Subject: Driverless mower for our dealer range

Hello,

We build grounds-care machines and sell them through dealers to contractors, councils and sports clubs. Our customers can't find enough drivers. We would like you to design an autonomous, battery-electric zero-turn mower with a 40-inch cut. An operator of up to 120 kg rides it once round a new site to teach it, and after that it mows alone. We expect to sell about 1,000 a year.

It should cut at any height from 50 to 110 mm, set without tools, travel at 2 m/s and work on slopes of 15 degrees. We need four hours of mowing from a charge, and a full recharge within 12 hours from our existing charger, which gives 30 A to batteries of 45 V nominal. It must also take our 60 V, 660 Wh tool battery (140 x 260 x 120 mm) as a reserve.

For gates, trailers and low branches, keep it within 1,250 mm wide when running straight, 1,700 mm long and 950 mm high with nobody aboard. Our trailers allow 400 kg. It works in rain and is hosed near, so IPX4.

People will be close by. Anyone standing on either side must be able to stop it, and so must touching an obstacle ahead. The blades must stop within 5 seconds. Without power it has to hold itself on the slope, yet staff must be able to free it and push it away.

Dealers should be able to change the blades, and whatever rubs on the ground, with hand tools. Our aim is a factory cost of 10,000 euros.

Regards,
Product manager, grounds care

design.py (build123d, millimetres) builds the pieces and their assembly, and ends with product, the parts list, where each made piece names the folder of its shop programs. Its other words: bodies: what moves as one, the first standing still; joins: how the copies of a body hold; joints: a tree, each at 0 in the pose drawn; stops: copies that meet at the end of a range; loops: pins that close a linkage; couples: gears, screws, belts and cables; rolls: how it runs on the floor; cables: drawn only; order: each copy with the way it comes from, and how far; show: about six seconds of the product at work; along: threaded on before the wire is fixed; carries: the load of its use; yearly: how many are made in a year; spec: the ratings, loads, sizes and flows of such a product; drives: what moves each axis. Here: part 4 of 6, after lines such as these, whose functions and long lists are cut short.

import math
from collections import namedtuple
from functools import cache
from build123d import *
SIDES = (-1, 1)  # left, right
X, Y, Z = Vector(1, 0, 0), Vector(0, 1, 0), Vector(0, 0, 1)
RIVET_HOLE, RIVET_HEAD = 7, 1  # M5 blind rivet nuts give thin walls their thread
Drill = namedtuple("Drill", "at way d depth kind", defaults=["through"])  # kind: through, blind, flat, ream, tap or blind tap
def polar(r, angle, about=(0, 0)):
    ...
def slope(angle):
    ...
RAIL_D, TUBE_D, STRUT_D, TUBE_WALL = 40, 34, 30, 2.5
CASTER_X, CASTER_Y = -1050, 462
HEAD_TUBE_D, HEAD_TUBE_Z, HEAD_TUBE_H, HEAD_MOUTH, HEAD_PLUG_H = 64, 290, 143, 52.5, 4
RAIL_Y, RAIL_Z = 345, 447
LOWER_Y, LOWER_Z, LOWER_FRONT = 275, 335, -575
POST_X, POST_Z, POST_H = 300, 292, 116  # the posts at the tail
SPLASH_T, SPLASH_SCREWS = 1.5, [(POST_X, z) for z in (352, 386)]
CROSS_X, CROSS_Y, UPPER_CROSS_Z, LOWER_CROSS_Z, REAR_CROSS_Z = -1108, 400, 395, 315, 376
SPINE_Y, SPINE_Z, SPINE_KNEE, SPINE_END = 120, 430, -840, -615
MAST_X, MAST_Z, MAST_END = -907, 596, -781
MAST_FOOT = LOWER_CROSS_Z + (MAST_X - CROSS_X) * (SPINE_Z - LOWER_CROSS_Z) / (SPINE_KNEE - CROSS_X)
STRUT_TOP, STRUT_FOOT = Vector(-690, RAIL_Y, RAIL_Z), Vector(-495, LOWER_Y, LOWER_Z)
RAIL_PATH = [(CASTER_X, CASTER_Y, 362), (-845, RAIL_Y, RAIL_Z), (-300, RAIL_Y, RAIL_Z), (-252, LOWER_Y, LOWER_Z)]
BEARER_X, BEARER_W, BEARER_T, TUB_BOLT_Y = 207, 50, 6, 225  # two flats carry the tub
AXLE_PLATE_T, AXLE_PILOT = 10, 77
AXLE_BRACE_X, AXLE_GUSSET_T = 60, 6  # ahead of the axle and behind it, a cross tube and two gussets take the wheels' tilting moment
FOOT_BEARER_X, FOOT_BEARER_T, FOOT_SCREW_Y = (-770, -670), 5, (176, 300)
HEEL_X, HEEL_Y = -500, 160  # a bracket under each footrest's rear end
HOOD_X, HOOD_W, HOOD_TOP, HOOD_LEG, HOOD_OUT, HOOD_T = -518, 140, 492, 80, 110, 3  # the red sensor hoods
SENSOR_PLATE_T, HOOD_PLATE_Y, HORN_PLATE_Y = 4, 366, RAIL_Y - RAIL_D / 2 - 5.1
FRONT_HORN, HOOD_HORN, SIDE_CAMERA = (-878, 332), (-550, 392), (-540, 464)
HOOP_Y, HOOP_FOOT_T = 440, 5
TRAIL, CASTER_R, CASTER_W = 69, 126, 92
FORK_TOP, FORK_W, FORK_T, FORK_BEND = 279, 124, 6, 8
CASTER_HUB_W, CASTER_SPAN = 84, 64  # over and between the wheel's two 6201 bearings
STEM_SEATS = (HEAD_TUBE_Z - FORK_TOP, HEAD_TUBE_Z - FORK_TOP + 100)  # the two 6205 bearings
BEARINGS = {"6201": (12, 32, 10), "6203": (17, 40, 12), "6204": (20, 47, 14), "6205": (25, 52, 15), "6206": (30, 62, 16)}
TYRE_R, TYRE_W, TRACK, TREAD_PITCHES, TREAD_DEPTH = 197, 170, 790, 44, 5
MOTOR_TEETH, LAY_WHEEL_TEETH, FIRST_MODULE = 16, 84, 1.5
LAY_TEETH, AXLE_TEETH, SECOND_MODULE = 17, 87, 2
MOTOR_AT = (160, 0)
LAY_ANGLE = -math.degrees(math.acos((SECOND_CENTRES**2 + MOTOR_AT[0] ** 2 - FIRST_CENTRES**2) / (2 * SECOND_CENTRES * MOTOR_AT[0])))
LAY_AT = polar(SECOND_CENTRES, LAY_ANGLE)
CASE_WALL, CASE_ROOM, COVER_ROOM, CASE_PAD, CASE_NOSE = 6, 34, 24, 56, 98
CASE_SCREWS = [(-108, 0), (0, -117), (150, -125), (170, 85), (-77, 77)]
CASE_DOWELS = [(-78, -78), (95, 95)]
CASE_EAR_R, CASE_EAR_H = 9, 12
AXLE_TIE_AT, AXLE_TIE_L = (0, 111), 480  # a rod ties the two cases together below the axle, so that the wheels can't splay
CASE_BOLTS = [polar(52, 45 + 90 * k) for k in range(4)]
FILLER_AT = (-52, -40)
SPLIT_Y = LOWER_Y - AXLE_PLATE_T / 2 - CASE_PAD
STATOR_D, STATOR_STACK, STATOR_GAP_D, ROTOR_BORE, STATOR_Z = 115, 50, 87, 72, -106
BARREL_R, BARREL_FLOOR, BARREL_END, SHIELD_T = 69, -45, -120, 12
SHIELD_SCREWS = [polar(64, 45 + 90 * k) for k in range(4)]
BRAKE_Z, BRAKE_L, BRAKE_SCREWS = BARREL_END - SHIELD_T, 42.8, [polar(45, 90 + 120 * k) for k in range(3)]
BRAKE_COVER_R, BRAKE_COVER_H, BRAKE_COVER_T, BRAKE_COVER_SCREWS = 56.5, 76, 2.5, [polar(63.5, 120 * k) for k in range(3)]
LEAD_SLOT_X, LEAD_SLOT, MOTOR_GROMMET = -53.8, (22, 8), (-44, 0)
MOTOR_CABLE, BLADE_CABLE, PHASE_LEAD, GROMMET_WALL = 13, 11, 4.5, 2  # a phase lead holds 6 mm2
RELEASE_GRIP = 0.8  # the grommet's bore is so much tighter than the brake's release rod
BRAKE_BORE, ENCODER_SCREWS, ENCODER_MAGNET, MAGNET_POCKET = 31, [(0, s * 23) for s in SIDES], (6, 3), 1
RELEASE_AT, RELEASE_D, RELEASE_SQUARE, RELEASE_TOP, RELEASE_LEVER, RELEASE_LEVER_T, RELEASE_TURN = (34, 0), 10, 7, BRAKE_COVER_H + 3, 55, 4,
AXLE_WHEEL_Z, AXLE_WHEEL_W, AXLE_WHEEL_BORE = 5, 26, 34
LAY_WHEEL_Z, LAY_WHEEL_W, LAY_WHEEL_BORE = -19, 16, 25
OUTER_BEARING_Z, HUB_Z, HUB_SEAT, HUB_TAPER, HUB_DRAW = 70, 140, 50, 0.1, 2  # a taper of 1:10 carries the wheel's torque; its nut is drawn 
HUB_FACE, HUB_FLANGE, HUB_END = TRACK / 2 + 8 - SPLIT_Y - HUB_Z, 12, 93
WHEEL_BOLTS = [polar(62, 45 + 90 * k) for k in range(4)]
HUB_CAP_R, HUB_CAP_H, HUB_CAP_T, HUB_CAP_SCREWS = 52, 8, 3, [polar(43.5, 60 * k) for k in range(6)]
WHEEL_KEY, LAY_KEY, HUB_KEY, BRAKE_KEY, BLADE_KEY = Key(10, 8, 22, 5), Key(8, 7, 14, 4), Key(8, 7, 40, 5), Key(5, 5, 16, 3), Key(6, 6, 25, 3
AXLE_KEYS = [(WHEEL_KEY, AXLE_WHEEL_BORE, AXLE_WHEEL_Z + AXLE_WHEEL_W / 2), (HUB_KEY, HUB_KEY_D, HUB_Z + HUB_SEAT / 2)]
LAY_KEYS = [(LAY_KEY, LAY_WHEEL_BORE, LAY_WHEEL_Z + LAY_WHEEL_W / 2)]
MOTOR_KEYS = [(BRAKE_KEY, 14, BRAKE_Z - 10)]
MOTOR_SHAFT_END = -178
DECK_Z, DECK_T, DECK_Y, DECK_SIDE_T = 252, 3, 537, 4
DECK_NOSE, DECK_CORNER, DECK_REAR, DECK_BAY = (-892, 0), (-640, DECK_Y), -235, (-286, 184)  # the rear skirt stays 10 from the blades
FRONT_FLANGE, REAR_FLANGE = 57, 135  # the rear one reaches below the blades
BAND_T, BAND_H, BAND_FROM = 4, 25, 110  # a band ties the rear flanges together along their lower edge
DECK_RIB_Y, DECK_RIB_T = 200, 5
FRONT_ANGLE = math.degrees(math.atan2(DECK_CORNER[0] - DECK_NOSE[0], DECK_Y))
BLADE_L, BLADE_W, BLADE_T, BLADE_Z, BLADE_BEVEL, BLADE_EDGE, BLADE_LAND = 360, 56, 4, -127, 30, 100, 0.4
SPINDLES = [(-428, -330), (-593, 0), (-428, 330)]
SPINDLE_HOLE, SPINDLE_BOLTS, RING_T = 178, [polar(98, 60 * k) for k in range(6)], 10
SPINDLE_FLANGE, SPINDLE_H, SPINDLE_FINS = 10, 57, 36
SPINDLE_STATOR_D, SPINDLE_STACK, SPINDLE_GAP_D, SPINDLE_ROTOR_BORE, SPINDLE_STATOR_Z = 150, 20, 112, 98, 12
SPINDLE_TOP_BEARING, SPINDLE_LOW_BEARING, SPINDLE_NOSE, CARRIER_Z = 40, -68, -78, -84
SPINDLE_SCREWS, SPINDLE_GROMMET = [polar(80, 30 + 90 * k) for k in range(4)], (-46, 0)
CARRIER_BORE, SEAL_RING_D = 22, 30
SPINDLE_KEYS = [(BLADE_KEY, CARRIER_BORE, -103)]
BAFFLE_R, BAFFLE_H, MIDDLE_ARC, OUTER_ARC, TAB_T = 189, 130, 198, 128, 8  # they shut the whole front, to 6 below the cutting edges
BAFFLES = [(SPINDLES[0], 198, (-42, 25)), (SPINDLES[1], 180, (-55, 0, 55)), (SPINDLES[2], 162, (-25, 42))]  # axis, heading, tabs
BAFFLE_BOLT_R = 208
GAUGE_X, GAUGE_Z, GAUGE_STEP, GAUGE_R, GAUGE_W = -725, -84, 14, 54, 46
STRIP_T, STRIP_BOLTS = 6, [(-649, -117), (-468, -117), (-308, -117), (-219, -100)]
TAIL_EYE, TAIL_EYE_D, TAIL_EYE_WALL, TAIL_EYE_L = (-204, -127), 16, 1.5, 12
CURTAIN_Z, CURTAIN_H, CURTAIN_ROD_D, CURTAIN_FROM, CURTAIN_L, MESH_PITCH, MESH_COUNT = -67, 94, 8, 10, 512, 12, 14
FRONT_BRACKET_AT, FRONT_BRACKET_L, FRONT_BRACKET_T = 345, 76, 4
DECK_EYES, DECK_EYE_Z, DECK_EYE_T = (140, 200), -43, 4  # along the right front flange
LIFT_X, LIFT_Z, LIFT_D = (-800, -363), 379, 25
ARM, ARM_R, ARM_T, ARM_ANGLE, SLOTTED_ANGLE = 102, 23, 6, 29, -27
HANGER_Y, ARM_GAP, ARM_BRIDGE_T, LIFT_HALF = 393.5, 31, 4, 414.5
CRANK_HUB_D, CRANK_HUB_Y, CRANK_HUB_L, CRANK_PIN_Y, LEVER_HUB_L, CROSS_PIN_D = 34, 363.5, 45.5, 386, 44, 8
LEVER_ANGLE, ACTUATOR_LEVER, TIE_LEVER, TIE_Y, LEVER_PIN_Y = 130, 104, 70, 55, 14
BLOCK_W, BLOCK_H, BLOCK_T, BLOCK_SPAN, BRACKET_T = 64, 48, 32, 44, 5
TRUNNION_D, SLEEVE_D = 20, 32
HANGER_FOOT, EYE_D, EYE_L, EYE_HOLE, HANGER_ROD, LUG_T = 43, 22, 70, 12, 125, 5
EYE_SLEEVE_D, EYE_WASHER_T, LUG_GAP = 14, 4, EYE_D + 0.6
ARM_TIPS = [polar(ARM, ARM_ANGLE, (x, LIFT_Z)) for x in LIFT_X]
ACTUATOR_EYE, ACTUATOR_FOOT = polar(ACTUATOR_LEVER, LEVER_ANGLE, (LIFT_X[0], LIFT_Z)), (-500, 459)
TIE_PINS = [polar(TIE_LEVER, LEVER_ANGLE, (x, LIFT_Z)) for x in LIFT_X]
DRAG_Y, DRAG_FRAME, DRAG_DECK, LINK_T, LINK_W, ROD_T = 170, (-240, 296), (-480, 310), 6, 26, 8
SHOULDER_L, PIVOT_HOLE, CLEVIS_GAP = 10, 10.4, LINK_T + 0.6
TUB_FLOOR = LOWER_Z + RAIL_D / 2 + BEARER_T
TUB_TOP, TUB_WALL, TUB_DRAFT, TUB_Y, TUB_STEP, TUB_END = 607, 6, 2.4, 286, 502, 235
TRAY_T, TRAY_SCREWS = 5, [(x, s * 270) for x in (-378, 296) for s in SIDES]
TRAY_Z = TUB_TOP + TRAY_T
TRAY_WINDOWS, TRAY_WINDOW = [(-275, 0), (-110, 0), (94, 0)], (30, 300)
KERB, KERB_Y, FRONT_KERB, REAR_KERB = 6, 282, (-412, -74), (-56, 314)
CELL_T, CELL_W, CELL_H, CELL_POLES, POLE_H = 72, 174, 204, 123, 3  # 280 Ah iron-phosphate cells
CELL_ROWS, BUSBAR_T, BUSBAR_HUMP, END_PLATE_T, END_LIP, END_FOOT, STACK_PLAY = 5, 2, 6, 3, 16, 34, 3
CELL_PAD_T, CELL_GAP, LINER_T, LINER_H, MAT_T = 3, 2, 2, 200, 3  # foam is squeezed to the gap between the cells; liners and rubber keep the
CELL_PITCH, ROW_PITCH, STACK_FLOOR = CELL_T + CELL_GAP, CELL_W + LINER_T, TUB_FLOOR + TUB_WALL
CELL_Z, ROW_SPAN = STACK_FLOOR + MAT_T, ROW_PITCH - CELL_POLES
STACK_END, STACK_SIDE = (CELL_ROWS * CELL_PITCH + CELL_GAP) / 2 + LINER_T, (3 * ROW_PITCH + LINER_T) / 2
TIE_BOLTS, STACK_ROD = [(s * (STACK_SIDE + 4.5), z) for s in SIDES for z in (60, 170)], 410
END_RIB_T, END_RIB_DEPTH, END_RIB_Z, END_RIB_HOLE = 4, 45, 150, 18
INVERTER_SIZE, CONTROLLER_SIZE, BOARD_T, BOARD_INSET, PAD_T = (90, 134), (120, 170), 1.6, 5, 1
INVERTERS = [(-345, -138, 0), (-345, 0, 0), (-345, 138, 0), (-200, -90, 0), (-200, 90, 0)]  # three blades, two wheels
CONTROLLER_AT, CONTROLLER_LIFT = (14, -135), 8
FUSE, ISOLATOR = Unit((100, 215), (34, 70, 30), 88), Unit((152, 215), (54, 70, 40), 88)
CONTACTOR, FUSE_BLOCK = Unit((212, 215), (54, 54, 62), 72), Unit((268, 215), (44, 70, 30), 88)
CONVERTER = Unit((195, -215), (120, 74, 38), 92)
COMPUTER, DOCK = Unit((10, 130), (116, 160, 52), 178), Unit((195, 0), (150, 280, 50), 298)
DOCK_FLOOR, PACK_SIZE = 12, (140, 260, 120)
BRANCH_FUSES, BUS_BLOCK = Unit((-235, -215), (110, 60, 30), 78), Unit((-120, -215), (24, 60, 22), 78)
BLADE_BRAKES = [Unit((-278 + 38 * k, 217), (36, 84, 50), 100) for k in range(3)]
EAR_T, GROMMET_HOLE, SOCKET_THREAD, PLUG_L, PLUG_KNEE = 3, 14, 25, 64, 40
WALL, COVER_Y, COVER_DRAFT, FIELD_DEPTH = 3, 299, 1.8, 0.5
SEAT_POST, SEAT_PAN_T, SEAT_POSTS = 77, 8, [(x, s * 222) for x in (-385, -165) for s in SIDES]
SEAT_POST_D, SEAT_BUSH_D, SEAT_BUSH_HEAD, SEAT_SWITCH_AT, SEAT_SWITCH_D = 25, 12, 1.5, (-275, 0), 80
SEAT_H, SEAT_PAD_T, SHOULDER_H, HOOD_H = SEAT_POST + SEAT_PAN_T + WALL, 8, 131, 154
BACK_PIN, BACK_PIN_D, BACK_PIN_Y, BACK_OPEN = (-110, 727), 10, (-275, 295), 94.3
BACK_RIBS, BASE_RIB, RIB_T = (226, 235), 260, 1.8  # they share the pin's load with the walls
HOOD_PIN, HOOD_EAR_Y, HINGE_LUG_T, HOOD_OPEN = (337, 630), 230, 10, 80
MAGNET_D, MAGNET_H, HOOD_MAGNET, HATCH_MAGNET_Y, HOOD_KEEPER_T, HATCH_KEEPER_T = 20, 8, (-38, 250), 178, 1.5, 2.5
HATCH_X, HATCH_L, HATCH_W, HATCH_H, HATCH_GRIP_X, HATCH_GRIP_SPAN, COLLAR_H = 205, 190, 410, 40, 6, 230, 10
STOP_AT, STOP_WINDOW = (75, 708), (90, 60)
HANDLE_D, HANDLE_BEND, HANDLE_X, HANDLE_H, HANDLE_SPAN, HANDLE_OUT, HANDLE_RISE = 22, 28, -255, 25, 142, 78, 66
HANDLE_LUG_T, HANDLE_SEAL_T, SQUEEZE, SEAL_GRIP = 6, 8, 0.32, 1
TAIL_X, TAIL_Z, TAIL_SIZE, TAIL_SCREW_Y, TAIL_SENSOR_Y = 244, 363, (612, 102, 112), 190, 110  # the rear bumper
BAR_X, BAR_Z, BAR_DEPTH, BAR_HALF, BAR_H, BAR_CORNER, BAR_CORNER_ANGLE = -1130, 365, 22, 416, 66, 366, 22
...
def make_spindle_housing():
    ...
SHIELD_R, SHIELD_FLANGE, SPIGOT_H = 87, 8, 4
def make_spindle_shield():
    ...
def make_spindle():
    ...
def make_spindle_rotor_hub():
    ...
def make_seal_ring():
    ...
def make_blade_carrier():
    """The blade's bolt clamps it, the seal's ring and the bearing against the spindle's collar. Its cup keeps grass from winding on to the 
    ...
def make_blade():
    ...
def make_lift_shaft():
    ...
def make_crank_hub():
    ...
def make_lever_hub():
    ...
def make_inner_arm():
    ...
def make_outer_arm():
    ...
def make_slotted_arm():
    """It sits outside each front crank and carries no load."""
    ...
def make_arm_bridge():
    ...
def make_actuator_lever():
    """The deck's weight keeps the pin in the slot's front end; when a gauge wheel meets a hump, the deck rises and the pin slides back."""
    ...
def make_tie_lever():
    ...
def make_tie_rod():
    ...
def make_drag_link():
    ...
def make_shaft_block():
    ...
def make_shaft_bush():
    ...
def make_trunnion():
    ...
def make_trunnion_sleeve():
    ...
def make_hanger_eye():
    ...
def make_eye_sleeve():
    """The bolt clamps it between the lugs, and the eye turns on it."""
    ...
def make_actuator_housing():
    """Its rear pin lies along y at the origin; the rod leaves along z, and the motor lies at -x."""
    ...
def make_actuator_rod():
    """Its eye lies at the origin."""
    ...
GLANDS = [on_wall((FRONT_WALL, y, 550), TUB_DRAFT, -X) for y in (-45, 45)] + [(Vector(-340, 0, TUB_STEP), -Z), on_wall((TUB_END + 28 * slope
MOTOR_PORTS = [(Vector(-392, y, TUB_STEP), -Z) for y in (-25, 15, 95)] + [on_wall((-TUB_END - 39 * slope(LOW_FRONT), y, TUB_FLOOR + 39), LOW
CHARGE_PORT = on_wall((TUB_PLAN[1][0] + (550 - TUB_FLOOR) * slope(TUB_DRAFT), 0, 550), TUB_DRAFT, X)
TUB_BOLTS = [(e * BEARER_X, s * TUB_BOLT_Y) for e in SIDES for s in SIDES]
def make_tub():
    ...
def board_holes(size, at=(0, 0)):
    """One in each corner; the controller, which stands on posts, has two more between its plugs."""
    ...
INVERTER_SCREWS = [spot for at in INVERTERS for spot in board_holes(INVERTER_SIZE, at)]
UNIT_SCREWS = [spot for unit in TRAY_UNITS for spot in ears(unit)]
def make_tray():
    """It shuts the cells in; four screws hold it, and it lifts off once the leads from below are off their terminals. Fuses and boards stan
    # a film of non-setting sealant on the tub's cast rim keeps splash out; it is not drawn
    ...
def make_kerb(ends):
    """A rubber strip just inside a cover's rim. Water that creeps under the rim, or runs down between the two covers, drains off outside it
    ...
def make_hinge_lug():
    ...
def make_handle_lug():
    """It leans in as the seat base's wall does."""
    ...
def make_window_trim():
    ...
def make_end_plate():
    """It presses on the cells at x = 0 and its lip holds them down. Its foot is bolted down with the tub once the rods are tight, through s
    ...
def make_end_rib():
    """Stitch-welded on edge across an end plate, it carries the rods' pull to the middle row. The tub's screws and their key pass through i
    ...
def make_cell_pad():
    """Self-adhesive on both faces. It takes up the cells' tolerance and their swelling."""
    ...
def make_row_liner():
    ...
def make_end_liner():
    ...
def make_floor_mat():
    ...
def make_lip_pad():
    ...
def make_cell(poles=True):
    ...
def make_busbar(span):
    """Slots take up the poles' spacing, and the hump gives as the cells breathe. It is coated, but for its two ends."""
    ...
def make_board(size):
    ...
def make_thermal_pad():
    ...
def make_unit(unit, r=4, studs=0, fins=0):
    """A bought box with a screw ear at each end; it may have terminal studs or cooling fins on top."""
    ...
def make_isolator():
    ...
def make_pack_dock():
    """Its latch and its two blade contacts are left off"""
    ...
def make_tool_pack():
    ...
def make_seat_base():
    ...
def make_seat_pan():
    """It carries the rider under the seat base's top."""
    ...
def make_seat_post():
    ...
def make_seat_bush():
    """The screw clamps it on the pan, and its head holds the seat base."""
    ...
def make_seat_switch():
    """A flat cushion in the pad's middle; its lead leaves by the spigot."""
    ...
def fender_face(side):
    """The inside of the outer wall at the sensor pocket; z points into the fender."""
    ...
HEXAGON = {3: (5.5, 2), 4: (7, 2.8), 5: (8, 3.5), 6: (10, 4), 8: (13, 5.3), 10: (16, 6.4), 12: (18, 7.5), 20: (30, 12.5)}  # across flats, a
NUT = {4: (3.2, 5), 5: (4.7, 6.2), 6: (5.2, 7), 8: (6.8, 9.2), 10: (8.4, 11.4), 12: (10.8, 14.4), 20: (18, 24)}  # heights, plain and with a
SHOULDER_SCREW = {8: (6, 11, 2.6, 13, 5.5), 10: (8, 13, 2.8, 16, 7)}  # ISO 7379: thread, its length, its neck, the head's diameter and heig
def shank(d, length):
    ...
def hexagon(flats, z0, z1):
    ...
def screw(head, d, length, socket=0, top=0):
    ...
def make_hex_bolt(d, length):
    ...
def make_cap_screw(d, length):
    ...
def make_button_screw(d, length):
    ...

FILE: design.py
@cache
def make_shoulder_screw(d):
    """The shoulder ends on z = 0."""
    size, length, neck, head, high = SHOULDER_SCREW[d]
    with BuildPart() as piece:
        add(screw(turned(stepped_shaft(0, [(d, SHOULDER_L), (head, SHOULDER_L + high)], edge=0.3)), size, length))
        add([hexagon(d / 2, SHOULDER_L + 0.4 * high, SHOULDER_L + high), Pos(0, 0, -neck) * make_ring(0.77 * size, size, neck)], mode=Mode.SUBTRACT)
    return piece.part


@cache
def make_nut(d, kind="lock"):
    """A plain nut, a thin one, or a lock nut with a nylon ring."""
    flats, high = HEXAGON[d][0], d / 2 if kind == "thin" else NUT[d][0]
    with BuildPart() as nut:
        add(hexagon(flats, 0, high) & turned([(0, 0), (flats / 2, 0), (flats * 0.6, flats * 0.08), (flats * 0.6, high - flats * 0.08), (flats / 2, high), (0, high)]))
        if kind == "lock":
            add(Solid.make_cone(flats * 0.47, flats * 0.4, NUT[d][1] - high, Plane((0, 0, high))))
        Cylinder(d / 2, 60, mode=Mode.SUBTRACT)
    return nut.part


def make_rivet_nut():
    """Its head lies on the wall at z = 0. The collar that setting raises behind the wall is left off"""
    return turned([(2.8, RIVET_HEAD), (5, RIVET_HEAD), (5, 0), (RIVET_HOLE / 2, 0), (RIVET_HOLE / 2, -12), (2.5, -12), (2.5, -6.5), (2.8, -6.5)])


def make_set_screw(d, length):
    return shank(d, length) - hexagon(d / 2, -d / 2, 1)


def make_set_collar():
    return finished(make_ring(BACK_PIN_D, 20, 10), [Drill((0, -10, 5), Y, 5, 6, "tap")])


def make_pot_magnet():
    return screw(turned(stepped_shaft(0, [(MAGNET_D, MAGNET_H)])), 4, 8)


def make_ring(bore, d, high):
    return turned([(bore / 2, 0), (d / 2, 0), (d / 2, high), (bore / 2, high)])


def make_pin(d, length):
    return turned(stepped_shaft(0, [(d, length)], edge=0.6))


def make_threaded_rod(d, length):
    return shank(d, length)


@cache
def make_bearing(name, outer):
    bore, d, wide = BEARINGS[name]
    race, ball = (bore + 0.32 * (d - bore)) / 2, wide / 6
    r, edge, way, play = (d / 2, d / 2 - 0.5, race + 0.2, 0.05) if outer else (bore / 2, bore / 2 + 0.5, race, 0)
    half = [(r, wide / 2 - 0.5), (edge, wide / 2), (way, wide / 2), (way, ball - play), (way - 1.2, ball - play)]
    return turned([(u, wide / 2 + z) for u, z in both_halves(half)])


def make_shaft_seal(bore, d):
    """Its closed side lies on z = 0."""
    r = bore / 2
    return turned([(r, 0), (d / 2, 0), (d / 2, 7), (d / 2 - 2, 7), (d / 2 - 2, 2), (r + 2.5, 2), (r + 2.5, 6.5), (r + 1.5, 6.5), (r, 5), (r + 1.4, 2), (r, 0.7)])


def make_key(key):
    with BuildPart() as piece:
        with BuildSketch(Plane.YZ):
            SlotOverall(key.length, key.w, rotation=90)
        extrude(amount=key.h)
    return piece.part


def make_standoff(length, d=5, stud=8):
    """A hexagon post with a stud below and a thread in its top."""
    return finished(screw(hexagon(HEXAGON[d][0], 0, length), d, stud), [Drill((0, 0, length), -Z, d, 12 if d > 3 else 6, "flat")])


def make_gland():
    with BuildPart() as gland:
        add([hexagon(24, 0, 4), shank(20, 9), turned([(0, 4), (11, 4), (11, 20, 5), (0, 20)])])
        Cylinder(6, 60, mode=Mode.SUBTRACT)
    return gland.part


def make_charge_socket():
    return screw(turned([(0, 0), (20, 0), (20, 4), (17, 4), (17, 18, 3), (0, 18)]), 20, 24)


def make_motor_socket():
    """It screws into the tub, and the plug's nut screws on to it."""
    with BuildPart() as socket:
        add([hexagon(32, 0, 4), shank(SOCKET_THREAD, 14), *pins([(0, 0)], SOCKET_THREAD, 4, 18)])
    return socket.part


def make_motor_plug(angled):
    """The cable leaves along z, or along x if it is angled."""
    way, knee = (X, PLUG_KNEE) if angled else (Z, 0)
    with BuildPart() as plug:
        add(turned([(SOCKET_THREAD / 2, 6), (16, 6), (16, 24), (14, 26), (14, PLUG_KNEE + 14, 4), (0, PLUG_KNEE + 14), (0, 18), (SOCKET_THREAD / 2, 18)]))
        add(Plane(Z * knee, z_dir=way) * turned([(0, PLUG_KNEE - knee), (11, PLUG_KNEE - knee), (11, PLUG_L - knee / 2, 4), (0, PLUG_L - knee / 2)]))
    return plug.part


def make_grommet(lead, wall, hole=0):
    r = (hole or lead + 2 * GROMMET_WALL) / 2
    return turned([(lead / 2, 2), (lead / 2, -wall - 2), (r, -wall - 2), (r + 0.9, -wall), (r, -wall), (r, 0), (r + 2.5, 0), (r + 2, 2)])


def make_tube_plug():
    """Four thin ribs fold back as it is knocked in."""
    r = RAIL_D / 2 - TUBE_WALL
    ribs = [corner for z in (-2.8, -5.6, -8.4, -11.2) for corner in ((r - 1.2, z + 0.9), (r, z + 0.9), (r, z), (r - 1.2, z))]
    return turned([(0, 0), (0, 5), (RAIL_D / 2, 5, 2), (RAIL_D / 2, 0), (r - 1.2, 0), *ribs, (r - 1.2, -13), (r - 2.8, -13), (r - 2.8, 0)])


# ======== Where the copies go. Of two like things the left one comes first


def facing(spot, way, x=None):
    """A place whose z points this way; a screw put there has its head on that side."""
    return Plane(spot, x_dir=x, z_dir=way).location


def upright(x, y, z, turn=0):
    """A place for a flat piece that is drawn as seen from the left."""
    return facing((x, y, z), -Y, X) * Rot(0, 0, turn)


def outward(side, x, y, z):
    """A place on one side whose z points away from the middle and whose y points up."""
    return facing((x, side * y, z), Y * side, -X * side)


def either_side(x, y, z):
    """The left copy is the right one turned half round."""
    return [Location((x, s * y, z), (0, 0, 90 - 90 * s)) for s in SIDES]


def pair(x, y, z):
    return [Pos(x, s * y, z) for s in SIDES]


def above(spots, z):
    return [Pos(*spot[:2], z) for spot in spots]


def below(spots, z):
    return [Pos(*spot[:2], z) * FLIP for spot in spots]


def within(frames, places):
    return [frame * place for frame in frames for place in places]


def raised(frames, *heights):
    return within(frames, [Pos(0, 0, z) for z in heights])


def key_places(frames, key, d, z):
    return within(frames, [Pos(d / 2 - key.sunk, 0, z)])


def meshing(towards, turn, teeth, other_teeth):
    """How far a gear is turned whose gap faces a tooth of the one before it."""
    return towards + 180 + ((towards - turn) * teeth + 180) / other_teeth


def heading(a, b):
    return math.degrees(math.atan2(b[1] - a[1], b[0] - a[0]))


def strut_place(side):
    foot, top = (Vector(p.X, side * p.Y, p.Z) for p in (STRUT_FOOT, STRUT_TOP))
    way = (top - foot).normalized()
    return facing(foot, way, X - way * way.X)


def front_edge(side, along, behind, z, turn=0):
    """A place on the deck's slanted front; x runs outward along it."""
    edge, back = Vector(*polar(1, side * (90 - FRONT_ANGLE))), Vector(*polar(1, -side * FRONT_ANGLE))
    return facing(Vector(*DECK_NOSE, DECK_Z + z) + edge * along + back * behind, Z, edge) * Rot(0, 0, -side * turn)


FLIP = Rot(180, 0, 0)
SWIVELS = pair(CASTER_X, CASTER_Y, FORK_TOP)
CASTER_WHEELS = [upright(CASTER_X + TRAIL, s * CASTER_Y, CASTER_R) for s in SIDES]
CASTER_BEARINGS = raised(CASTER_WHEELS, CASTER_SPAN / 2, -CASTER_HUB_W / 2)

AXLES = [facing((0, s * SPLIT_Y, TYRE_R), Y * s, X * s) for s in SIDES]  # the left motor lies ahead of the axle, the right one behind it
LAY_TURN = meshing(LAY_ANGLE, 0, AXLE_TEETH, LAY_TEETH)
MOTOR_TURN = meshing(heading(LAY_AT, MOTOR_AT), LAY_TURN, LAY_WHEEL_TEETH, MOTOR_TEETH)
LAYSHAFTS, MOTORS = within(AXLES, [Pos(*LAY_AT) * Rot(0, 0, LAY_TURN)]), within(AXLES, [Pos(*MOTOR_AT)])
ROTORS, BRAKES = within(MOTORS, [Rot(0, 0, MOTOR_TURN)]), within(MOTORS, below([(0, 0)], BRAKE_Z))
WHEELS = raised(AXLES, TRACK / 2 - SPLIT_Y)
RELEASES = within(BRAKES, [Pos(*RELEASE_AT)])
AXLE_TIE_Z = TYRE_R - AXLE_TIE_AT[1]

DECK, BLADE_MOTORS = Pos(0, 0, DECK_Z), above(SPINDLES, DECK_Z)
DECK_OUT, EYE_Z = DECK_Y + DECK_SIDE_T, DECK_Z + HANGER_FOOT
BAFFLE_PLACES = [Location((*axis, DECK_Z - DECK_T), (0, 0, turn)) for axis, turn, tabs in BAFFLES]
TAB_PLACES = [place * Rot(0, 0, a) * Pos(BAFFLE_BOLT_R, 0, -TAB_T) for place, (_, _, tabs) in zip(BAFFLE_PLACES, BAFFLES) for a in tabs]
GAUGES = [outward(s, GAUGE_X, DECK_Y - GAUGE_W - 4, DECK_Z + GAUGE_Z) for s in SIDES]
STRIP_PLACES = [outward(s, x, DECK_Y, DECK_Z + z) for s in SIDES for x, z in STRIP_BOLTS]
CURTAINS = [front_edge(s, CURTAIN_FROM, DECK_T + CURTAIN_ROD_D / 2, CURTAIN_Z) for s in SIDES]
LUG_OFF = (LUG_GAP + LUG_T) / 2
DRAG_LUG_Y = DRAG_Y - SHOULDER_L / 2 - LINK_T / 2

CORNERS = [(x, s) for x in LIFT_X for s in SIDES]  # front left, front right, rear left, rear right
BLOCK_SCREWS = [(x + e * BLOCK_SPAN / 2, s * RAIL_Y) for x, s in CORNERS for e in SIDES]
TIE_SCREWS = [outward(1, x, TIE_Y + LINK_T / 2, z) for x, z in TIE_PINS]
DRAG_SCREWS = [outward(s, x, DRAG_Y - SHOULDER_L / 2, z) for x, z in (DRAG_FRAME, DRAG_DECK) for s in SIDES]
CRANKS = [facing((x, s * CRANK_HUB_Y, LIFT_Z), Y * s, X) for x, s in CORNERS]
ARM_OFF = (ARM_GAP + ARM_T) / 2
TRUNNIONS = [facing((x, s * HANGER_Y, z), Y * s, Z) for x, z in ARM_TIPS for s in SIDES]
EYES = [Pos(x, s * HANGER_Y, EYE_Z) for x, _ in ARM_TIPS for s in SIDES]
EYE_BOLTS = [outward(s, x, HANGER_Y, EYE_Z) for x, _ in ARM_TIPS for s in SIDES]
SLEEVE_TOP = ARM_TIPS[0][1] + SLEEVE_D / 2 - EYE_Z
LEVER_HUBS = [upright(LIFT_X[0], LEVER_HUB_L / 2, LIFT_Z)] + [facing((x, TIE_Y - LEVER_HUB_L / 2, LIFT_Z), Y, X) for x in LIFT_X]
CROSS_PINS = [(x, s * CRANK_PIN_Y) for x, s in CORNERS] + [(LIFT_X[0], -LEVER_PIN_Y)] + [(x, TIE_Y + LEVER_PIN_Y) for x in LIFT_X]
ACTUATOR = upright(ACTUATOR_FOOT[0], 0, ACTUATOR_FOOT[1], heading(ACTUATOR_FOOT, ACTUATOR_EYE)) * facing((0, 0, 0), X, Y)
ACTUATOR_LENGTH = math.dist(ACTUATOR_FOOT, ACTUATOR_EYE)
ACTUATOR_PINS = [(ACTUATOR_FOOT, 14), (ACTUATOR_EYE, 12.5)]  # and how far each clevis reaches to the side

CELL_SPOTS = [((k - 2) * CELL_PITCH, j * ROW_PITCH) for j in (-1, 0, 1) for k in range(CELL_ROWS)]  # the last holds the battery's manager
CELL_PADS = [facing(((k - 2.5) * CELL_PITCH - CELL_PAD_T / 2, j * ROW_PITCH, CELL_Z + CELL_H / 2), X, Y) for j in (-1, 0, 1) for k in range(CELL_ROWS + 1)]
END_PLATES = [Location((e * STACK_END, 0, STACK_FLOOR), (0, 0, 90 - 90 * e)) for e in SIDES]
POLE_Z = CELL_Z + CELL_H + POLE_H
LONG_BUSBARS = [Pos((k - 1.5) * CELL_PITCH, j * ROW_PITCH + (-1) ** (k + j + 1) * CELL_POLES / 2, POLE_Z) for j in (-1, 0, 1) for k in range(3 if j == 1 else 4)]
SHORT_BUSBARS = [Location((-e * 2 * CELL_PITCH, e * ROW_PITCH / 2, POLE_Z), (0, 0, 90)) for e in SIDES]
POLE_SCREWS = [bar * Pos(s * span / 2, 0, BUSBAR_T) for bars, span in ((LONG_BUSBARS, CELL_PITCH), (SHORT_BUSBARS, ROW_SPAN)) for bar in bars for s in SIDES]
TIE_PLACES = [facing((e * (STACK_END + END_PLATE_T), y, STACK_FLOOR + z), X * e) for e in SIDES for y, z in TIE_BOLTS]
MOTOR_SOCKETS = [facing(spot, out, X if out == -Z else out.cross(Y)) for spot, out in MOTOR_PORTS]  # the wheels' angled plugs point down
INVERTER_TOP, CONTROLLER_TOP = TRAY_Z + PAD_T + BOARD_T, TRAY_Z + CONTROLLER_LIFT + BOARD_T

HATCH = Pos(HATCH_X, 0, TRAY_Z + HOOD_H)
HANDLE_LUGS = [outward(s, HANDLE_X, COVER_Y - WALL - (1 - SQUEEZE) * HANDLE_SEAL_T - HANDLE_LUG_T, TRAY_Z) * Rot(-COVER_DRAFT, 0, 0) for s in SIDES]
SEAT_COLLARS = [outward(s, BACK_PIN[0], BASE_RIB + RIB_T / 2 + 0.2, BACK_PIN[1]) for s in SIDES]
HOOD_HINGES = [outward(s, HOOD_PIN[0], HOOD_EAR_Y, HOOD_PIN[1]) for s in SIDES]
SPLASH_RIVETS = [outward(s, x, LOWER_Y + RAIL_D / 2, z) for s in SIDES for x, z in SPLASH_SCREWS]
CAP_RIVETS = [Pos(CROSS_X, 0, UPPER_CROSS_Z) * facing(hole.at, -hole.way) for hole in CAP_RIVET_HOLES]
STOPS = [outward(s, STOP_AT[0], COVER_Y - (STOP_AT[1] - TRAY_Z) * slope(COVER_DRAFT), STOP_AT[1]) * Rot(-COVER_DRAFT, 0, 0) for s in SIDES]
FENDER_FACES = [fender_face(s).location for s in SIDES]

TAIL, LAMP_BAR = facing((TAIL_X, 0, TAIL_Z), X, Y), facing((BAR_X, 0, BAR_Z), -X, -Y)
BAR_CAPS, FOOTRESTS = pair(*BAR_CAP_AT), pair(0, FOOTREST_Y, FOOTREST_Z)
SENSOR_FACE_Y = HOOD_PLATE_Y + SENSOR_PLATE_T
HORNS = [outward(s, x, y, z) for (x, z), y in ((FRONT_HORN, HORN_PLATE_Y), (HOOD_HORN, SENSOR_FACE_Y)) for s in SIDES]
SIDE_CAMERAS = [outward(s, SIDE_CAMERA[0], SENSOR_FACE_Y, SIDE_CAMERA[1]) for s in SIDES]
CAMERA_Z = NECK_Z + CAMERA_PLATE_T
GUARD_PLACES = [outward(s, x, MAST_PLATE_Y + CHEEK_T, z) for s in SIDES for x, z in GUARD_BOLTS]
CONSOLE = Pos(*CONSOLE_AT, CONSOLE_Z)
WRIST = CONSOLE * Pos(*WRIST_AT, CONSOLE_HIGH)


def placed(piece, places):
    return [place * piece for place in places]


if __name__ == "__main__":
    assembly = Compound(children=[
        Pos(0, 0, LOWER_Z) * make_lower_frame(),  # Lower frame-1
        Pos() * make_rail(-1),  # Left rail-1
        Pos() * make_rail(1),  # Right rail-1
        *placed(make_strut(), map(strut_place, SIDES)),  # Strut
        *placed(make_spine_tube(), pair(0, SPINE_Y, 0)),  # Spine tube
        Pos(CROSS_X, 0, LOWER_CROSS_Z) * make_lower_cross_tube(),  # Lower cross tube-1
        Pos(CROSS_X, 0, UPPER_CROSS_Z) * make_upper_cross_tube(),  # Upper cross tube-1
        *placed(make_head_tube(), pair(CASTER_X, CASTER_Y, HEAD_TUBE_Z)),  # Head tube
        *placed(make_rail_gusset(), [Location((CASTER_X, s * CASTER_Y), s * heading(*RAIL_PATH[:2])) * upright(0, 0, 0) for s in SIDES]),  # Rail gusset
        *placed(make_mast_post(), pair(MAST_X, SPINE_Y, MAST_FOOT)),  # Mast post
        *placed(make_tail_post(), either_side(POST_X, LOWER_Y, POST_Z)),  # Tail post
        Pos(POST_X, 0, REAR_CROSS_Z) * make_rear_cross_tube(),  # Rear cross tube-1
        *placed(make_tub_bearer(), [Pos(e * BEARER_X, 0, TUB_FLOOR - BEARER_T) for e in SIDES]),  # Tub bearer
        *placed(make_axle_plate(), [upright(0, s * LOWER_Y, TYRE_R) for s in SIDES]),  # Axle plate
        *placed(make_axle_gusset(), [facing((e * AXLE_BRACE_X, 0, 0), X * s, Y * s) for s in SIDES for e in SIDES]),  # Axle gusset
        *placed(make_axle_brace(), [Pos(e * AXLE_BRACE_X, 0, LOWER_Z) for e in SIDES]),  # Axle brace
        *placed(make_shaft_bracket(), [Pos(x, s * RAIL_Y, LIFT_Z + BLOCK_H / 2) for x, s in CORNERS]),  # Shaft bracket
        *placed(make_foot_bearer(), [Pos(x, 0, 0) * place for place in either_side(0, SPINE_Y, RAIL_Z + RAIL_D / 2) for x in FOOT_BEARER_X]),  # Foot bearer
        *placed(make_heel_bracket(), [facing((HEEL_X, 0, 0), X * s, Y * s) for s in SIDES]),  # Heel bracket
        *placed(make_sensor_hood(), either_side(HOOD_X, RAIL_Y, HOOD_TOP)),  # Sensor hood
        *placed(make_hood_plate(), [upright(0, s * (HOOD_PLATE_Y + SENSOR_PLATE_T / 2), 0) for s in SIDES]),  # Hood plate
        *placed(make_horn_plate(), [upright(0, s * (HORN_PLATE_Y - SENSOR_PLATE_T / 2), 0) for s in SIDES]),  # Horn plate
        *placed(make_bar_tab(), [facing((BAR_X, s * BAR_SCREW_Y, BAR_Z), X, Y) for s in SIDES]),  # Bar tab
        Pos() * make_bumper_bracket(),  # Bumper bracket-1
        Pos(0, 0, MAST_PLATE_Z - MAST_PLATE_T) * make_mast_plate(),  # Mast plate-1
        *placed(make_mast_cheek(), [upright(0, s * (MAST_PLATE_Y + CHEEK_T / 2), 0) for s in SIDES]),  # Mast cheek
        upright(0, 0, 0) * make_actuator_bracket(),  # Actuator bracket-1
        *placed(make_frame_drag_lug(), [upright(DRAG_FRAME[0], s * DRAG_LUG_Y, DRAG_FRAME[1]) for s in SIDES]),  # Frame drag lug
        Pos(0, HOOP_Y, 0) * make_hoop(),  # Hoop-1
        Pos(0, HOOP_Y, HOOD_TOP) * make_hoop_foot(),  # Hoop foot-1
        CONSOLE * Pos(0, 0, -CONSOLE_LOW) * make_console_tray(),  # Console tray-1
        *placed(make_tube_plug(), within(pair(POST_X, LOWER_Y, POST_Z), [FLIP, Pos(0, 0, POST_H)])),  # Tube plug

        *placed(make_caster_fork(), SWIVELS),  # Caster fork
        *placed(make_fork_gusset(), within(SWIVELS, [facing((-41, 0, -FORK_T), X, Y)])),  # Fork gusset
        *placed(make_caster_stem(), SWIVELS),  # Caster stem
        *placed(make_bearing("6205", False), raised(SWIVELS, *STEM_SEATS)),  # Stem bearing inner
        *placed(make_bearing("6205", True), raised(SWIVELS, *STEM_SEATS)),  # Stem bearing outer
        *placed(make_stem_spacer(), raised(SWIVELS, STEM_SEATS[0] + BEARINGS["6205"][2])),  # Stem spacer
        *placed(make_nut(20), raised(SWIVELS, STEM_TOP)),  # Stem nut
        *placed(make_head_plug(), [place * FLIP for place in pair(CASTER_X, CASTER_Y, HEAD_TUBE_Z + HEAD_TUBE_H + HEAD_PLUG_H)]),  # Head plug
        *placed(make_caster_tyre(), CASTER_WHEELS),  # Caster tyre
        *placed(make_caster_rim(), CASTER_WHEELS),  # Caster rim
        *placed(make_bearing("6201", False), CASTER_BEARINGS),  # Caster bearing inner
        *placed(make_bearing("6201", True), CASTER_BEARINGS),  # Caster bearing outer
        *placed(make_wheel_spacer(), raised(CASTER_WHEELS, -CASTER_SPAN / 2)),  # Wheel spacer
        *placed(make_fork_spacer(), raised(CASTER_WHEELS, CASTER_HUB_W / 2, FORK_T - FORK_W / 2)),  # Fork spacer
        *placed(make_hex_bolt(12, 140), raised(CASTER_WHEELS, FORK_W / 2)),  # Caster bolt
        *placed(make_nut(12), within(CASTER_WHEELS, below([(0, 0)], -FORK_W / 2))),  # Caster nut

        *placed(make_gear_case(), AXLES),  # Gear case
        *placed(make_gear_cover(), AXLES),  # Gear cover
        *placed(make_pin(6, 20), within(AXLES, above(CASE_DOWELS, -10))),  # Case dowel
        *placed(make_cap_screw(6, 20), within(AXLES, below(CASE_SCREWS, -CASE_EAR_H))),  # Case screw
        *placed(make_hex_bolt(10, 7), within(AXLES, below([FILLER_AT], -COVER_ROOM - 7))),  # Vent plug
        *placed(make_hex_bolt(10, 30), within(AXLES, above(CASE_BOLTS, CASE_PAD + AXLE_PLATE_T))),  # Axle bolt
        facing((0, AXLE_TIE_L / 2, AXLE_TIE_Z), Y) * make_threaded_rod(10, AXLE_TIE_L),  # Axle tie-1
        *placed(make_nut(10, "plain"), within(AXLES, below([AXLE_TIE_AT], -CASE_EAR_H))),  # Inner tie nut
        *placed(make_nut(10), within(AXLES, above([AXLE_TIE_AT], CASE_EAR_H))),  # Outer tie nut
        *placed(make_wheel_axle(), AXLES),  # Wheel axle
        *placed(make_key(WHEEL_KEY), key_places(AXLES, *AXLE_KEYS[0])),  # Wheel key
        *placed(make_axle_wheel(), raised(AXLES, AXLE_WHEEL_Z)),  # Axle gear
        *placed(make_bearing("6205", False), raised(AXLES, -COVER_ROOM - 15)),  # Inboard bearing inner
        *placed(make_bearing("6205", True), raised(AXLES, -COVER_ROOM - 15)),  # Inboard bearing outer
        *placed(make_bearing("6206", False), raised(AXLES, OUTER_BEARING_Z)),  # Outboard bearing inner
        *placed(make_bearing("6206", True), raised(AXLES, OUTER_BEARING_Z)),  # Outboard bearing outer
        *placed(make_shaft_seal(30, 47), within(AXLES, below([(0, 0)], CASE_NOSE))),  # Axle seal
        *placed(make_key(HUB_KEY), key_places(AXLES, *AXLE_KEYS[1])),  # Hub key
        *placed(make_wheel_hub(), raised(AXLES, HUB_Z)),  # Wheel hub
        *placed(make_ring(21, 37, 3), raised(AXLES, HUB_Z + HUB_SEAT)),  # Hub washer
        *placed(make_nut(20), raised(AXLES, HUB_Z + HUB_SEAT + 3)),  # Hub nut
        *placed(make_drive_rim(), WHEELS),  # Drive rim
        *placed(make_drive_tyre(), WHEELS),  # Drive tyre
        *placed(make_hex_bolt(12, 16), within(AXLES, above(WHEEL_BOLTS, HUB_Z + HUB_FACE + 4))),  # Wheel bolt
        *placed(make_hub_cap(), raised(AXLES, HUB_Z + HUB_END)),  # Hub cap
        *placed(make_button_screw(4, 10), within(AXLES, above(HUB_CAP_SCREWS, HUB_Z + HUB_END + HUB_CAP_T))),  # Hub cap screw
        *placed(make_layshaft(), LAYSHAFTS),  # Layshaft
        *placed(make_key(LAY_KEY), key_places(LAYSHAFTS, *LAY_KEYS[0])),  # Lay key
        *placed(make_lay_wheel(), raised(LAYSHAFTS, LAY_WHEEL_Z)),  # Lay gear
        *placed(make_bearing("6204", False), raised(LAYSHAFTS, CASE_ROOM, -COVER_ROOM - 14)),  # Lay bearing inner
        *placed(make_bearing("6204", True), raised(LAYSHAFTS, CASE_ROOM, -COVER_ROOM - 14)),  # Lay bearing outer
        *placed(make_motor_shaft(), ROTORS),  # Motor shaft
        *placed(make_bearing("6204", False), raised(MOTORS, BARREL_FLOOR)),  # Pinion bearing inner
        *placed(make_bearing("6204", True), raised(MOTORS, BARREL_FLOOR)),  # Pinion bearing outer
        *placed(make_bearing("6203", False), raised(MOTORS, BARREL_END - 8)),  # Shield bearing inner
        *placed(make_bearing("6203", True), raised(MOTORS, BARREL_END - 8)),  # Shield bearing outer
        *placed(make_rotor_hub(), ROTORS),  # Rotor hub
        *placed(make_rotor(STATOR_GAP_D, STATOR_STACK, ROTOR_BORE), raised(ROTORS, STATOR_Z)),  # Drive rotor
        *placed(make_stator(STATOR_D, STATOR_STACK, STATOR_GAP_D), raised(MOTORS, STATOR_Z)),  # Drive stator
        *placed(make_motor_shield(), raised(MOTORS, BARREL_END)),  # Motor shield
        *placed(make_key(BRAKE_KEY), key_places(ROTORS, *MOTOR_KEYS[0])),  # Brake key
        *placed(make_brake_disc(), within(ROTORS, below([(0, 0)], BRAKE_Z - 0.1))),  # Brake disc
        *placed(make_brake_body(), BRAKES),  # Brake body
        *placed(make_brake_release(), RELEASES),  # Brake release
        *placed(make_cap_screw(5, 55), within(MOTORS, below(BRAKE_SCREWS, BRAKE_Z - BRAKE_L))),  # Brake screw
        *placed(make_ring(0, *ENCODER_MAGNET), raised(ROTORS, MOTOR_SHAFT_END + MAGNET_POCKET - ENCODER_MAGNET[1])),  # Encoder magnet
        *placed(make_encoder(), raised(BRAKES, BRAKE_L)),  # Encoder
        *placed(make_cap_screw(3, 8), within(BRAKES, above(ENCODER_SCREWS, BRAKE_L + EAR_T))),  # Encoder screw
        *placed(make_cap_screw(5, 25), within(BRAKES, above(SHIELD_SCREWS, 0))),  # Shield screw
        *placed(make_lead_liner(), within(BRAKES, [Pos(LEAD_SLOT_X, 0, -SHIELD_T)])),  # Lead liner
        *placed(make_brake_cover(), BRAKES),  # Brake cover
        *placed(make_button_screw(4, 10), within(BRAKES, above(BRAKE_COVER_SCREWS, WALL))),  # Brake cover screw
        *placed(make_grommet(MOTOR_CABLE, BRAKE_COVER_T), within(BRAKES, above([MOTOR_GROMMET], BRAKE_COVER_H))),  # Motor grommet
        *placed(make_grommet(RELEASE_D - RELEASE_GRIP, BRAKE_COVER_T, RELEASE_D + 2 * GROMMET_WALL), raised(RELEASES, BRAKE_COVER_H)),  # Release grommet
        *placed(make_release_lever(), raised(RELEASES, RELEASE_TOP)),  # Release lever
        *placed(make_button_screw(5, 8), raised(RELEASES, RELEASE_TOP + RELEASE_LEVER_T)),  # Release screw

        DECK * make_deck_shell(),  # Deck shell-1
        *placed(make_deck_side(), [upright(0, s * (DECK_Y + DECK_SIDE_T / 2), DECK_Z) for s in SIDES]),  # Deck side
        facing((DECK_BAY[0] - DECK_T, 0, DECK_Z), X, Y) * make_deck_back(),  # Deck back-1
        *placed(make_skirt_band(), [Location((0, 0, DECK_Z - REAR_FLANGE + BAND_H / 2), (90 - 90 * s, 0, 0)) for s in SIDES]),  # Skirt band
        *placed(make_deck_rib(), [upright(0, s * DECK_RIB_Y, DECK_Z) for s in SIDES]),  # Deck rib
        *placed(make_tail_eye(), [outward(s, TAIL_EYE[0], DECK_Y - 1, DECK_Z + TAIL_EYE[1]) for s in SIDES]),  # Tail eye
        *placed(make_motor_ring(), raised(BLADE_MOTORS, -DECK_T - RING_T)),  # Motor ring
        *placed(make_front_hanger_lug(), [eye * upright(0, e * LUG_OFF, 0) for eye in EYES[:2] for e in SIDES]),  # Front hanger lug
        *placed(make_rear_hanger_lug(), [eye * upright(0, e * LUG_OFF, 0) for eye in EYES[2:] for e in SIDES]),  # Rear hanger lug
        *placed(make_deck_drag_lug(), [upright(DRAG_DECK[0], s * DRAG_LUG_Y, DRAG_DECK[1], 180) for s in SIDES]),  # Deck drag lug
        *placed(make_front_bracket(), [front_edge(s, FRONT_BRACKET_AT, 0, -2 * DECK_T, 90) for s in SIDES]),  # Front bracket
        *placed(make_deck_eye(), [front_edge(1, along, 0, DECK_EYE_Z, 90) * upright(0, 0, 0) for along in DECK_EYES]),  # Deck eye
        *placed(make_curtain_rod(), CURTAINS),  # Curtain rod
        *placed(make_curtain(), within(CURTAINS, [Pos((CURTAIN_L - MESH_COUNT * MESH_PITCH) / 2 + k * (MESH_COUNT * MESH_PITCH + 3), 0, 0) for k in (-1, 0, 1)])),  # Curtain
        *placed(make_wear_strip(), [upright(0, s * (DECK_OUT + STRIP_T / 2), DECK_Z) for s in SIDES]),  # Wear strip
        *placed(make_hex_bolt(8, 20), raised(STRIP_PLACES, DECK_SIDE_T + STRIP_T)),  # Strip bolt
        *placed(make_nut(8), within(STRIP_PLACES, [FLIP])),  # Strip nut
        BAFFLE_PLACES[1] * make_baffle(MIDDLE_ARC),  # Middle baffle-1
        *placed(make_baffle(OUTER_ARC), BAFFLE_PLACES[::2]),  # Outer baffle
        *placed(make_baffle_tab(), TAB_PLACES),  # Baffle tab
        *placed(make_hex_bolt(8, 12), above(BAFFLE_BOLTS, DECK_Z)),  # Baffle bolt
        *placed(make_gauge_sleeve(), GAUGES),  # Gauge sleeve
        *placed(make_gauge_wheel(), raised(GAUGES, GAUGE_W / 2 + 3.5)),  # Gauge wheel
        *placed(make_hex_bolt(10, 70), raised(GAUGES, GAUGE_W + 4 + DECK_SIDE_T)),  # Gauge bolt
        *placed(make_nut(10), within(GAUGES, [FLIP])),  # Gauge nut

        *placed(make_spindle_housing(), BLADE_MOTORS),  # Spindle housing
        *placed(make_hex_bolt(8, 25), within(BLADE_MOTORS, above(SPINDLE_BOLTS, SPINDLE_FLANGE))),  # Spindle bolt
        *placed(make_spindle_shield(), BLADE_MOTORS),  # Spindle shield
        *placed(make_cap_screw(5, 14), within(BLADE_MOTORS, below(SPINDLE_SCREWS, -SHIELD_FLANGE))),  # Spindle screw
        *placed(make_stator(SPINDLE_STATOR_D, SPINDLE_STACK, SPINDLE_GAP_D), raised(BLADE_MOTORS, SPINDLE_STATOR_Z)),  # Blade stator
        *placed(make_rotor(SPINDLE_GAP_D, SPINDLE_STACK, SPINDLE_ROTOR_BORE), raised(BLADE_MOTORS, SPINDLE_STATOR_Z)),  # Blade rotor
        *placed(make_spindle_rotor_hub(), BLADE_MOTORS),  # Spindle rotor hub
        *placed(make_spindle(), BLADE_MOTORS),  # Spindle
        *placed(make_bearing("6203", False), raised(BLADE_MOTORS, SPINDLE_TOP_BEARING)),  # Top bearing inner
        *placed(make_bearing("6203", True), raised(BLADE_MOTORS, SPINDLE_TOP_BEARING)),  # Top bearing outer
        *placed(make_bearing("6205", False), raised(BLADE_MOTORS, SPINDLE_LOW_BEARING)),  # Nose bearing inner
        *placed(make_bearing("6205", True), raised(BLADE_MOTORS, SPINDLE_LOW_BEARING)),  # Nose bearing outer
        *placed(make_seal_ring(), raised(BLADE_MOTORS, CARRIER_Z)),  # Seal ring
        *placed(make_shaft_seal(SEAL_RING_D, 40), raised(BLADE_MOTORS, SPINDLE_NOSE)),  # Spindle seal
        *placed(make_key(BLADE_KEY), key_places(BLADE_MOTORS, *SPINDLE_KEYS[0])),  # Blade key
        *placed(make_blade_carrier(), BLADE_MOTORS),  # Blade carrier
        *placed(make_blade(), within(BLADE_MOTORS, [Location((0, 0, BLADE_Z), (0, 0, 60))])),  # Blade
        *placed(make_ring(10.5, 30, 2.5), raised(BLADE_MOTORS, BLADE_Z - 2.5)),  # Blade washer
        *placed(make_hex_bolt(10, 30), within(BLADE_MOTORS, below([(0, 0)], BLADE_Z - 2.5))),  # Blade bolt
        *placed(make_grommet(BLADE_CABLE, 5), within(BLADE_MOTORS, above([SPINDLE_GROMMET], SPINDLE_H))),  # Spindle grommet

        *placed(make_lift_shaft(), [Pos(x, 0, LIFT_Z) for x in LIFT_X]),  # Lift shaft
        *placed(make_shaft_block(), [upright(x, s * RAIL_Y, LIFT_Z) for x, s in CORNERS]),  # Shaft block
        *placed(make_shaft_bush(), [outward(s, x, RAIL_Y + BLOCK_T / 2, LIFT_Z) for x, s in CORNERS]),  # Shaft bush
        *placed(make_cap_screw(8, 65), below(BLOCK_SCREWS, LIFT_Z - BLOCK_H / 2)),  # Block screw
        *placed(make_nut(8), above(BLOCK_SCREWS, LIFT_Z + BLOCK_H / 2 + BRACKET_T)),  # Block nut
        *placed(make_crank_hub(), CRANKS),  # Crank hub
        *placed(make_inner_arm(), [upright(x, s * (HANGER_Y - ARM_OFF), LIFT_Z, ARM_ANGLE) for x, s in CORNERS]),  # Inner arm
        *placed(make_outer_arm(), [upright(x, s * (HANGER_Y + ARM_OFF), LIFT_Z, ARM_ANGLE) for x, s in CORNERS[2:]]),  # Outer arm
        *placed(make_slotted_arm(), [upright(x, s * (HANGER_Y + ARM_OFF), LIFT_Z, SLOTTED_ANGLE) for x, s in CORNERS[:2]]),  # Slotted arm
        *placed(make_arm_bridge(), [Location((x, s * HANGER_Y, LIFT_Z), (0, -ARM_ANGLE, 0)) * Pos(ARM * 0.45, 0, ARM_R - ARM_BRIDGE_T) for x, s in CORNERS[2:]]),  # Arm bridge
        *placed(make_ring(10.5, 30, 2.5), [outward(s, x, LIFT_HALF + 0.5, LIFT_Z) for x, s in CORNERS]),  # Crank washer
        *placed(make_hex_bolt(10, 16), [outward(s, x, LIFT_HALF + 3, LIFT_Z) for x, s in CORNERS]),  # Crank bolt
        *placed(make_lever_hub(), LEVER_HUBS),  # Lever hub
        *placed(make_pin(CROSS_PIN_D, 40), [facing((x - 20, y, LIFT_Z), X) for x, y in CROSS_PINS]),  # Cross pin
        upright(LIFT_X[0], 0, LIFT_Z, LEVER_ANGLE) * make_actuator_lever(),  # Actuator lever-1
        *placed(make_tie_lever(), [upright(x, TIE_Y, LIFT_Z, LEVER_ANGLE) for x in LIFT_X]),  # Tie lever
        upright(TIE_PINS[0][0], TIE_Y + (LINK_T + SHOULDER_L) / 2, TIE_PINS[0][1]) * make_tie_rod(),  # Tie rod-1
        *placed(make_shoulder_screw(10), TIE_SCREWS),  # Tie screw
        *placed(make_nut(8, "plain"), within(TIE_SCREWS, below([(0, 0)], -LINK_T))),  # Tie nut
        *placed(make_drag_link(), [upright(DRAG_FRAME[0], s * DRAG_Y, DRAG_FRAME[1], heading(DRAG_FRAME, DRAG_DECK)) for s in SIDES]),  # Drag link
        *placed(make_shoulder_screw(10), DRAG_SCREWS),  # Drag screw
        *placed(make_nut(8, "plain"), within(DRAG_SCREWS, below([(0, 0)], -LINK_T))),  # Drag nut
        *placed(make_trunnion(), TRUNNIONS),  # Trunnion
        *placed(make_trunnion_sleeve(), TRUNNIONS),  # Trunnion sleeve

        *placed(make_threaded_rod(12, HANGER_ROD), raised(EYES, SLEEVE_TOP + 9)),  # Hanger rod
        *placed(make_nut(12, "thin"), raised(EYES, SLEEVE_TOP, EYE_L - EYE_HOLE)),  # Hanger nut
        *placed(make_hanger_eye(), EYES),  # Hanger eye
        *placed(make_eye_sleeve(), raised(EYE_BOLTS, -LUG_GAP / 2)),  # Eye sleeve
        *placed(make_ring(10.5, 25, EYE_WASHER_T), raised(EYE_BOLTS, LUG_OFF + LUG_T / 2)),  # Eye washer
        *placed(make_hex_bolt(10, 50), raised(EYE_BOLTS, LUG_OFF + LUG_T / 2 + EYE_WASHER_T)),  # Eye bolt
        *placed(make_nut(10), within(EYE_BOLTS, below([(0, 0)], -LUG_OFF - LUG_T / 2))),  # Eye nut
        ACTUATOR * make_actuator_housing(),  # Actuator housing-1
        ACTUATOR * Pos(0, 0, ACTUATOR_LENGTH) * make_actuator_rod(),  # Actuator rod-1
        *placed(make_hex_bolt(10, 40), [outward(-1, x, half, z) for (x, z), half in ACTUATOR_PINS]),  # Actuator bolt
        *placed(make_nut(10), [outward(1, x, half, z) for (x, z), half in ACTUATOR_PINS]),  # Actuator nut

        Pos() * make_tub(),  # Tub-1
        Pos(0, 0, STACK_FLOOR) * make_floor_mat(),  # Floor mat-1
        *placed(make_end_plate(), END_PLATES),  # End plate
        *placed(make_end_rib(), within(END_PLATES, [facing((END_PLATE_T, 0, END_RIB_Z), Z, -Y)])),  # End rib
        *placed(make_end_liner(), within(END_PLATES, [facing((-LINER_T, 0, MAT_T + LINER_H / 2), X, Y)])),  # End liner
        *placed(make_lip_pad(), within(END_PLATES, [Pos(-END_LIP / 2 - 2, 0, MAT_T + CELL_H)])),  # Lip pad
        *placed(make_row_liner(), [upright(0, (j - 1.5) * ROW_PITCH + LINER_T / 2, CELL_Z + LINER_H / 2) for j in range(4)]),  # Row liner
        *placed(make_cell_pad(), CELL_PADS),  # Cell pad
        *placed(make_cap_screw(8, 25), above(TUB_BOLTS, STACK_FLOOR + END_PLATE_T)),  # Tub screw
        *placed(make_nut(8), below(TUB_BOLTS, TUB_FLOOR - BEARER_T)),  # Tub nut
        *placed(make_threaded_rod(8, STACK_ROD), raised(TIE_PLACES[:4], STACK_ROD / 2 - STACK_END - END_PLATE_T)),  # Stack rod
        *placed(make_nut(8), TIE_PLACES),  # Stack nut
        *placed(make_cell(), above(CELL_SPOTS[:-1], CELL_Z)),  # Cell
        Pos(*CELL_SPOTS[-1], CELL_Z) * make_cell(False),  # Battery manager-1
        *placed(make_busbar(CELL_PITCH), LONG_BUSBARS),  # Long busbar
        *placed(make_busbar(ROW_SPAN), SHORT_BUSBARS),  # Short busbar
        *placed(make_button_screw(6, 8), POLE_SCREWS),  # Pole screw
        *placed(make_gland(), [facing(*place) for place in GLANDS]),  # Gland
        *placed(make_motor_socket(), MOTOR_SOCKETS[:3]),  # Blade socket
        *placed(make_motor_socket(), MOTOR_SOCKETS[3:]),  # Drive socket
        *placed(make_motor_plug(False), MOTOR_SOCKETS[:3]),  # Blade plug
        *placed(make_motor_plug(True), MOTOR_SOCKETS[3:]),  # Drive plug
        facing(*CHARGE_PORT) * make_charge_socket(),  # Charge socket-1
        Pos(0, 0, TUB_TOP) * make_tray(),  # Tray-1
        *placed(make_cap_screw(6, 16), above(TRAY_SCREWS, TRAY_Z)),  # Tray screw
        *placed(make_handle_lug(), HANDLE_LUGS),  # Handle lug
        *placed(make_hinge_lug(), HOOD_HINGES),  # Hinge lug
        Pos(0, 0, TRAY_Z) * make_kerb(FRONT_KERB),  # Front kerb-1
        Pos(0, 0, TRAY_Z) * make_kerb(REAR_KERB),  # Rear kerb-1
        *placed(make_window_trim(), above(TRAY_WINDOWS, TUB_TOP)),  # Window trim
        *placed(make_thermal_pad(), above(INVERTERS, TRAY_Z)),  # Thermal pad
        *placed(make_board(INVERTER_SIZE), above(INVERTERS, TRAY_Z + PAD_T)),  # Inverter board
        *placed(make_cap_screw(3, 6), above(INVERTER_SCREWS, INVERTER_TOP)),  # Inverter screw
        *placed(make_standoff(CONTROLLER_LIFT, 3, 6), above(board_holes(CONTROLLER_SIZE, CONTROLLER_AT), TRAY_Z)),  # Board post
        Pos(*CONTROLLER_AT, TRAY_Z + CONTROLLER_LIFT) * make_board(CONTROLLER_SIZE),  # Controller board-1
        *placed(make_cap_screw(3, 6), above(board_holes(CONTROLLER_SIZE, CONTROLLER_AT), CONTROLLER_TOP)),  # Controller screw
        Pos(*COMPUTER.at, TRAY_Z) * make_unit(COMPUTER, fins=12),  # Computer-1
        Pos(*BRANCH_FUSES.at, TRAY_Z) * make_unit(BRANCH_FUSES, studs=6),  # Branch fuse box-1
        Pos(*BUS_BLOCK.at, TRAY_Z) * make_unit(BUS_BLOCK, studs=3),  # Bus block-1
        *placed(make_unit(BLADE_BRAKES[0], studs=3), above([unit.at for unit in BLADE_BRAKES], TRAY_Z)),  # Blade brake unit
        Pos(*DOCK.at, TRAY_Z) * make_pack_dock(),  # Pack dock-1
        Pos(*DOCK.at, TRAY_Z + DOCK_FLOOR) * make_tool_pack(),  # Tool pack-1
        Pos(*FUSE.at, TRAY_Z) * make_unit(FUSE, studs=2),  # Main fuse-1
        Pos(*ISOLATOR.at, TRAY_Z) * make_isolator(),  # Isolator-1
        Pos(*CONTACTOR.at, TRAY_Z) * make_unit(CONTACTOR, 20, studs=2),  # Contactor-1
        Pos(*FUSE_BLOCK.at, TRAY_Z) * make_unit(FUSE_BLOCK, studs=5),  # Fuse block-1
        Pos(*CONVERTER.at, TRAY_Z) * make_unit(CONVERTER, fins=8),  # Converter-1
        *placed(make_cap_screw(4, 8), above(UNIT_SCREWS, TRAY_Z + EAR_T)),  # Unit screw

        *placed(make_seat_post(), above(SEAT_POSTS, TRAY_Z)),  # Seat post
        *placed(make_hex_bolt(8, 20), below(SEAT_POSTS, TUB_TOP)),  # Post bolt
        Pos(0, 0, TRAY_Z + SEAT_POST) * make_seat_pan(),  # Seat pan-1
        Pos(0, 0, TRAY_Z) * make_seat_base(),  # Seat base-1
        *placed(make_seat_bush(), above(SEAT_POSTS, TRAY_Z + SEAT_H)),  # Seat bush
        *placed(make_button_screw(8, 25), above(SEAT_POSTS, TRAY_Z + SEAT_H + SEAT_BUSH_HEAD)),  # Seat screw
        Pos(*SEAT_SWITCH_AT, TRAY_Z + SEAT_H) * make_seat_switch(),  # Seat switch-1
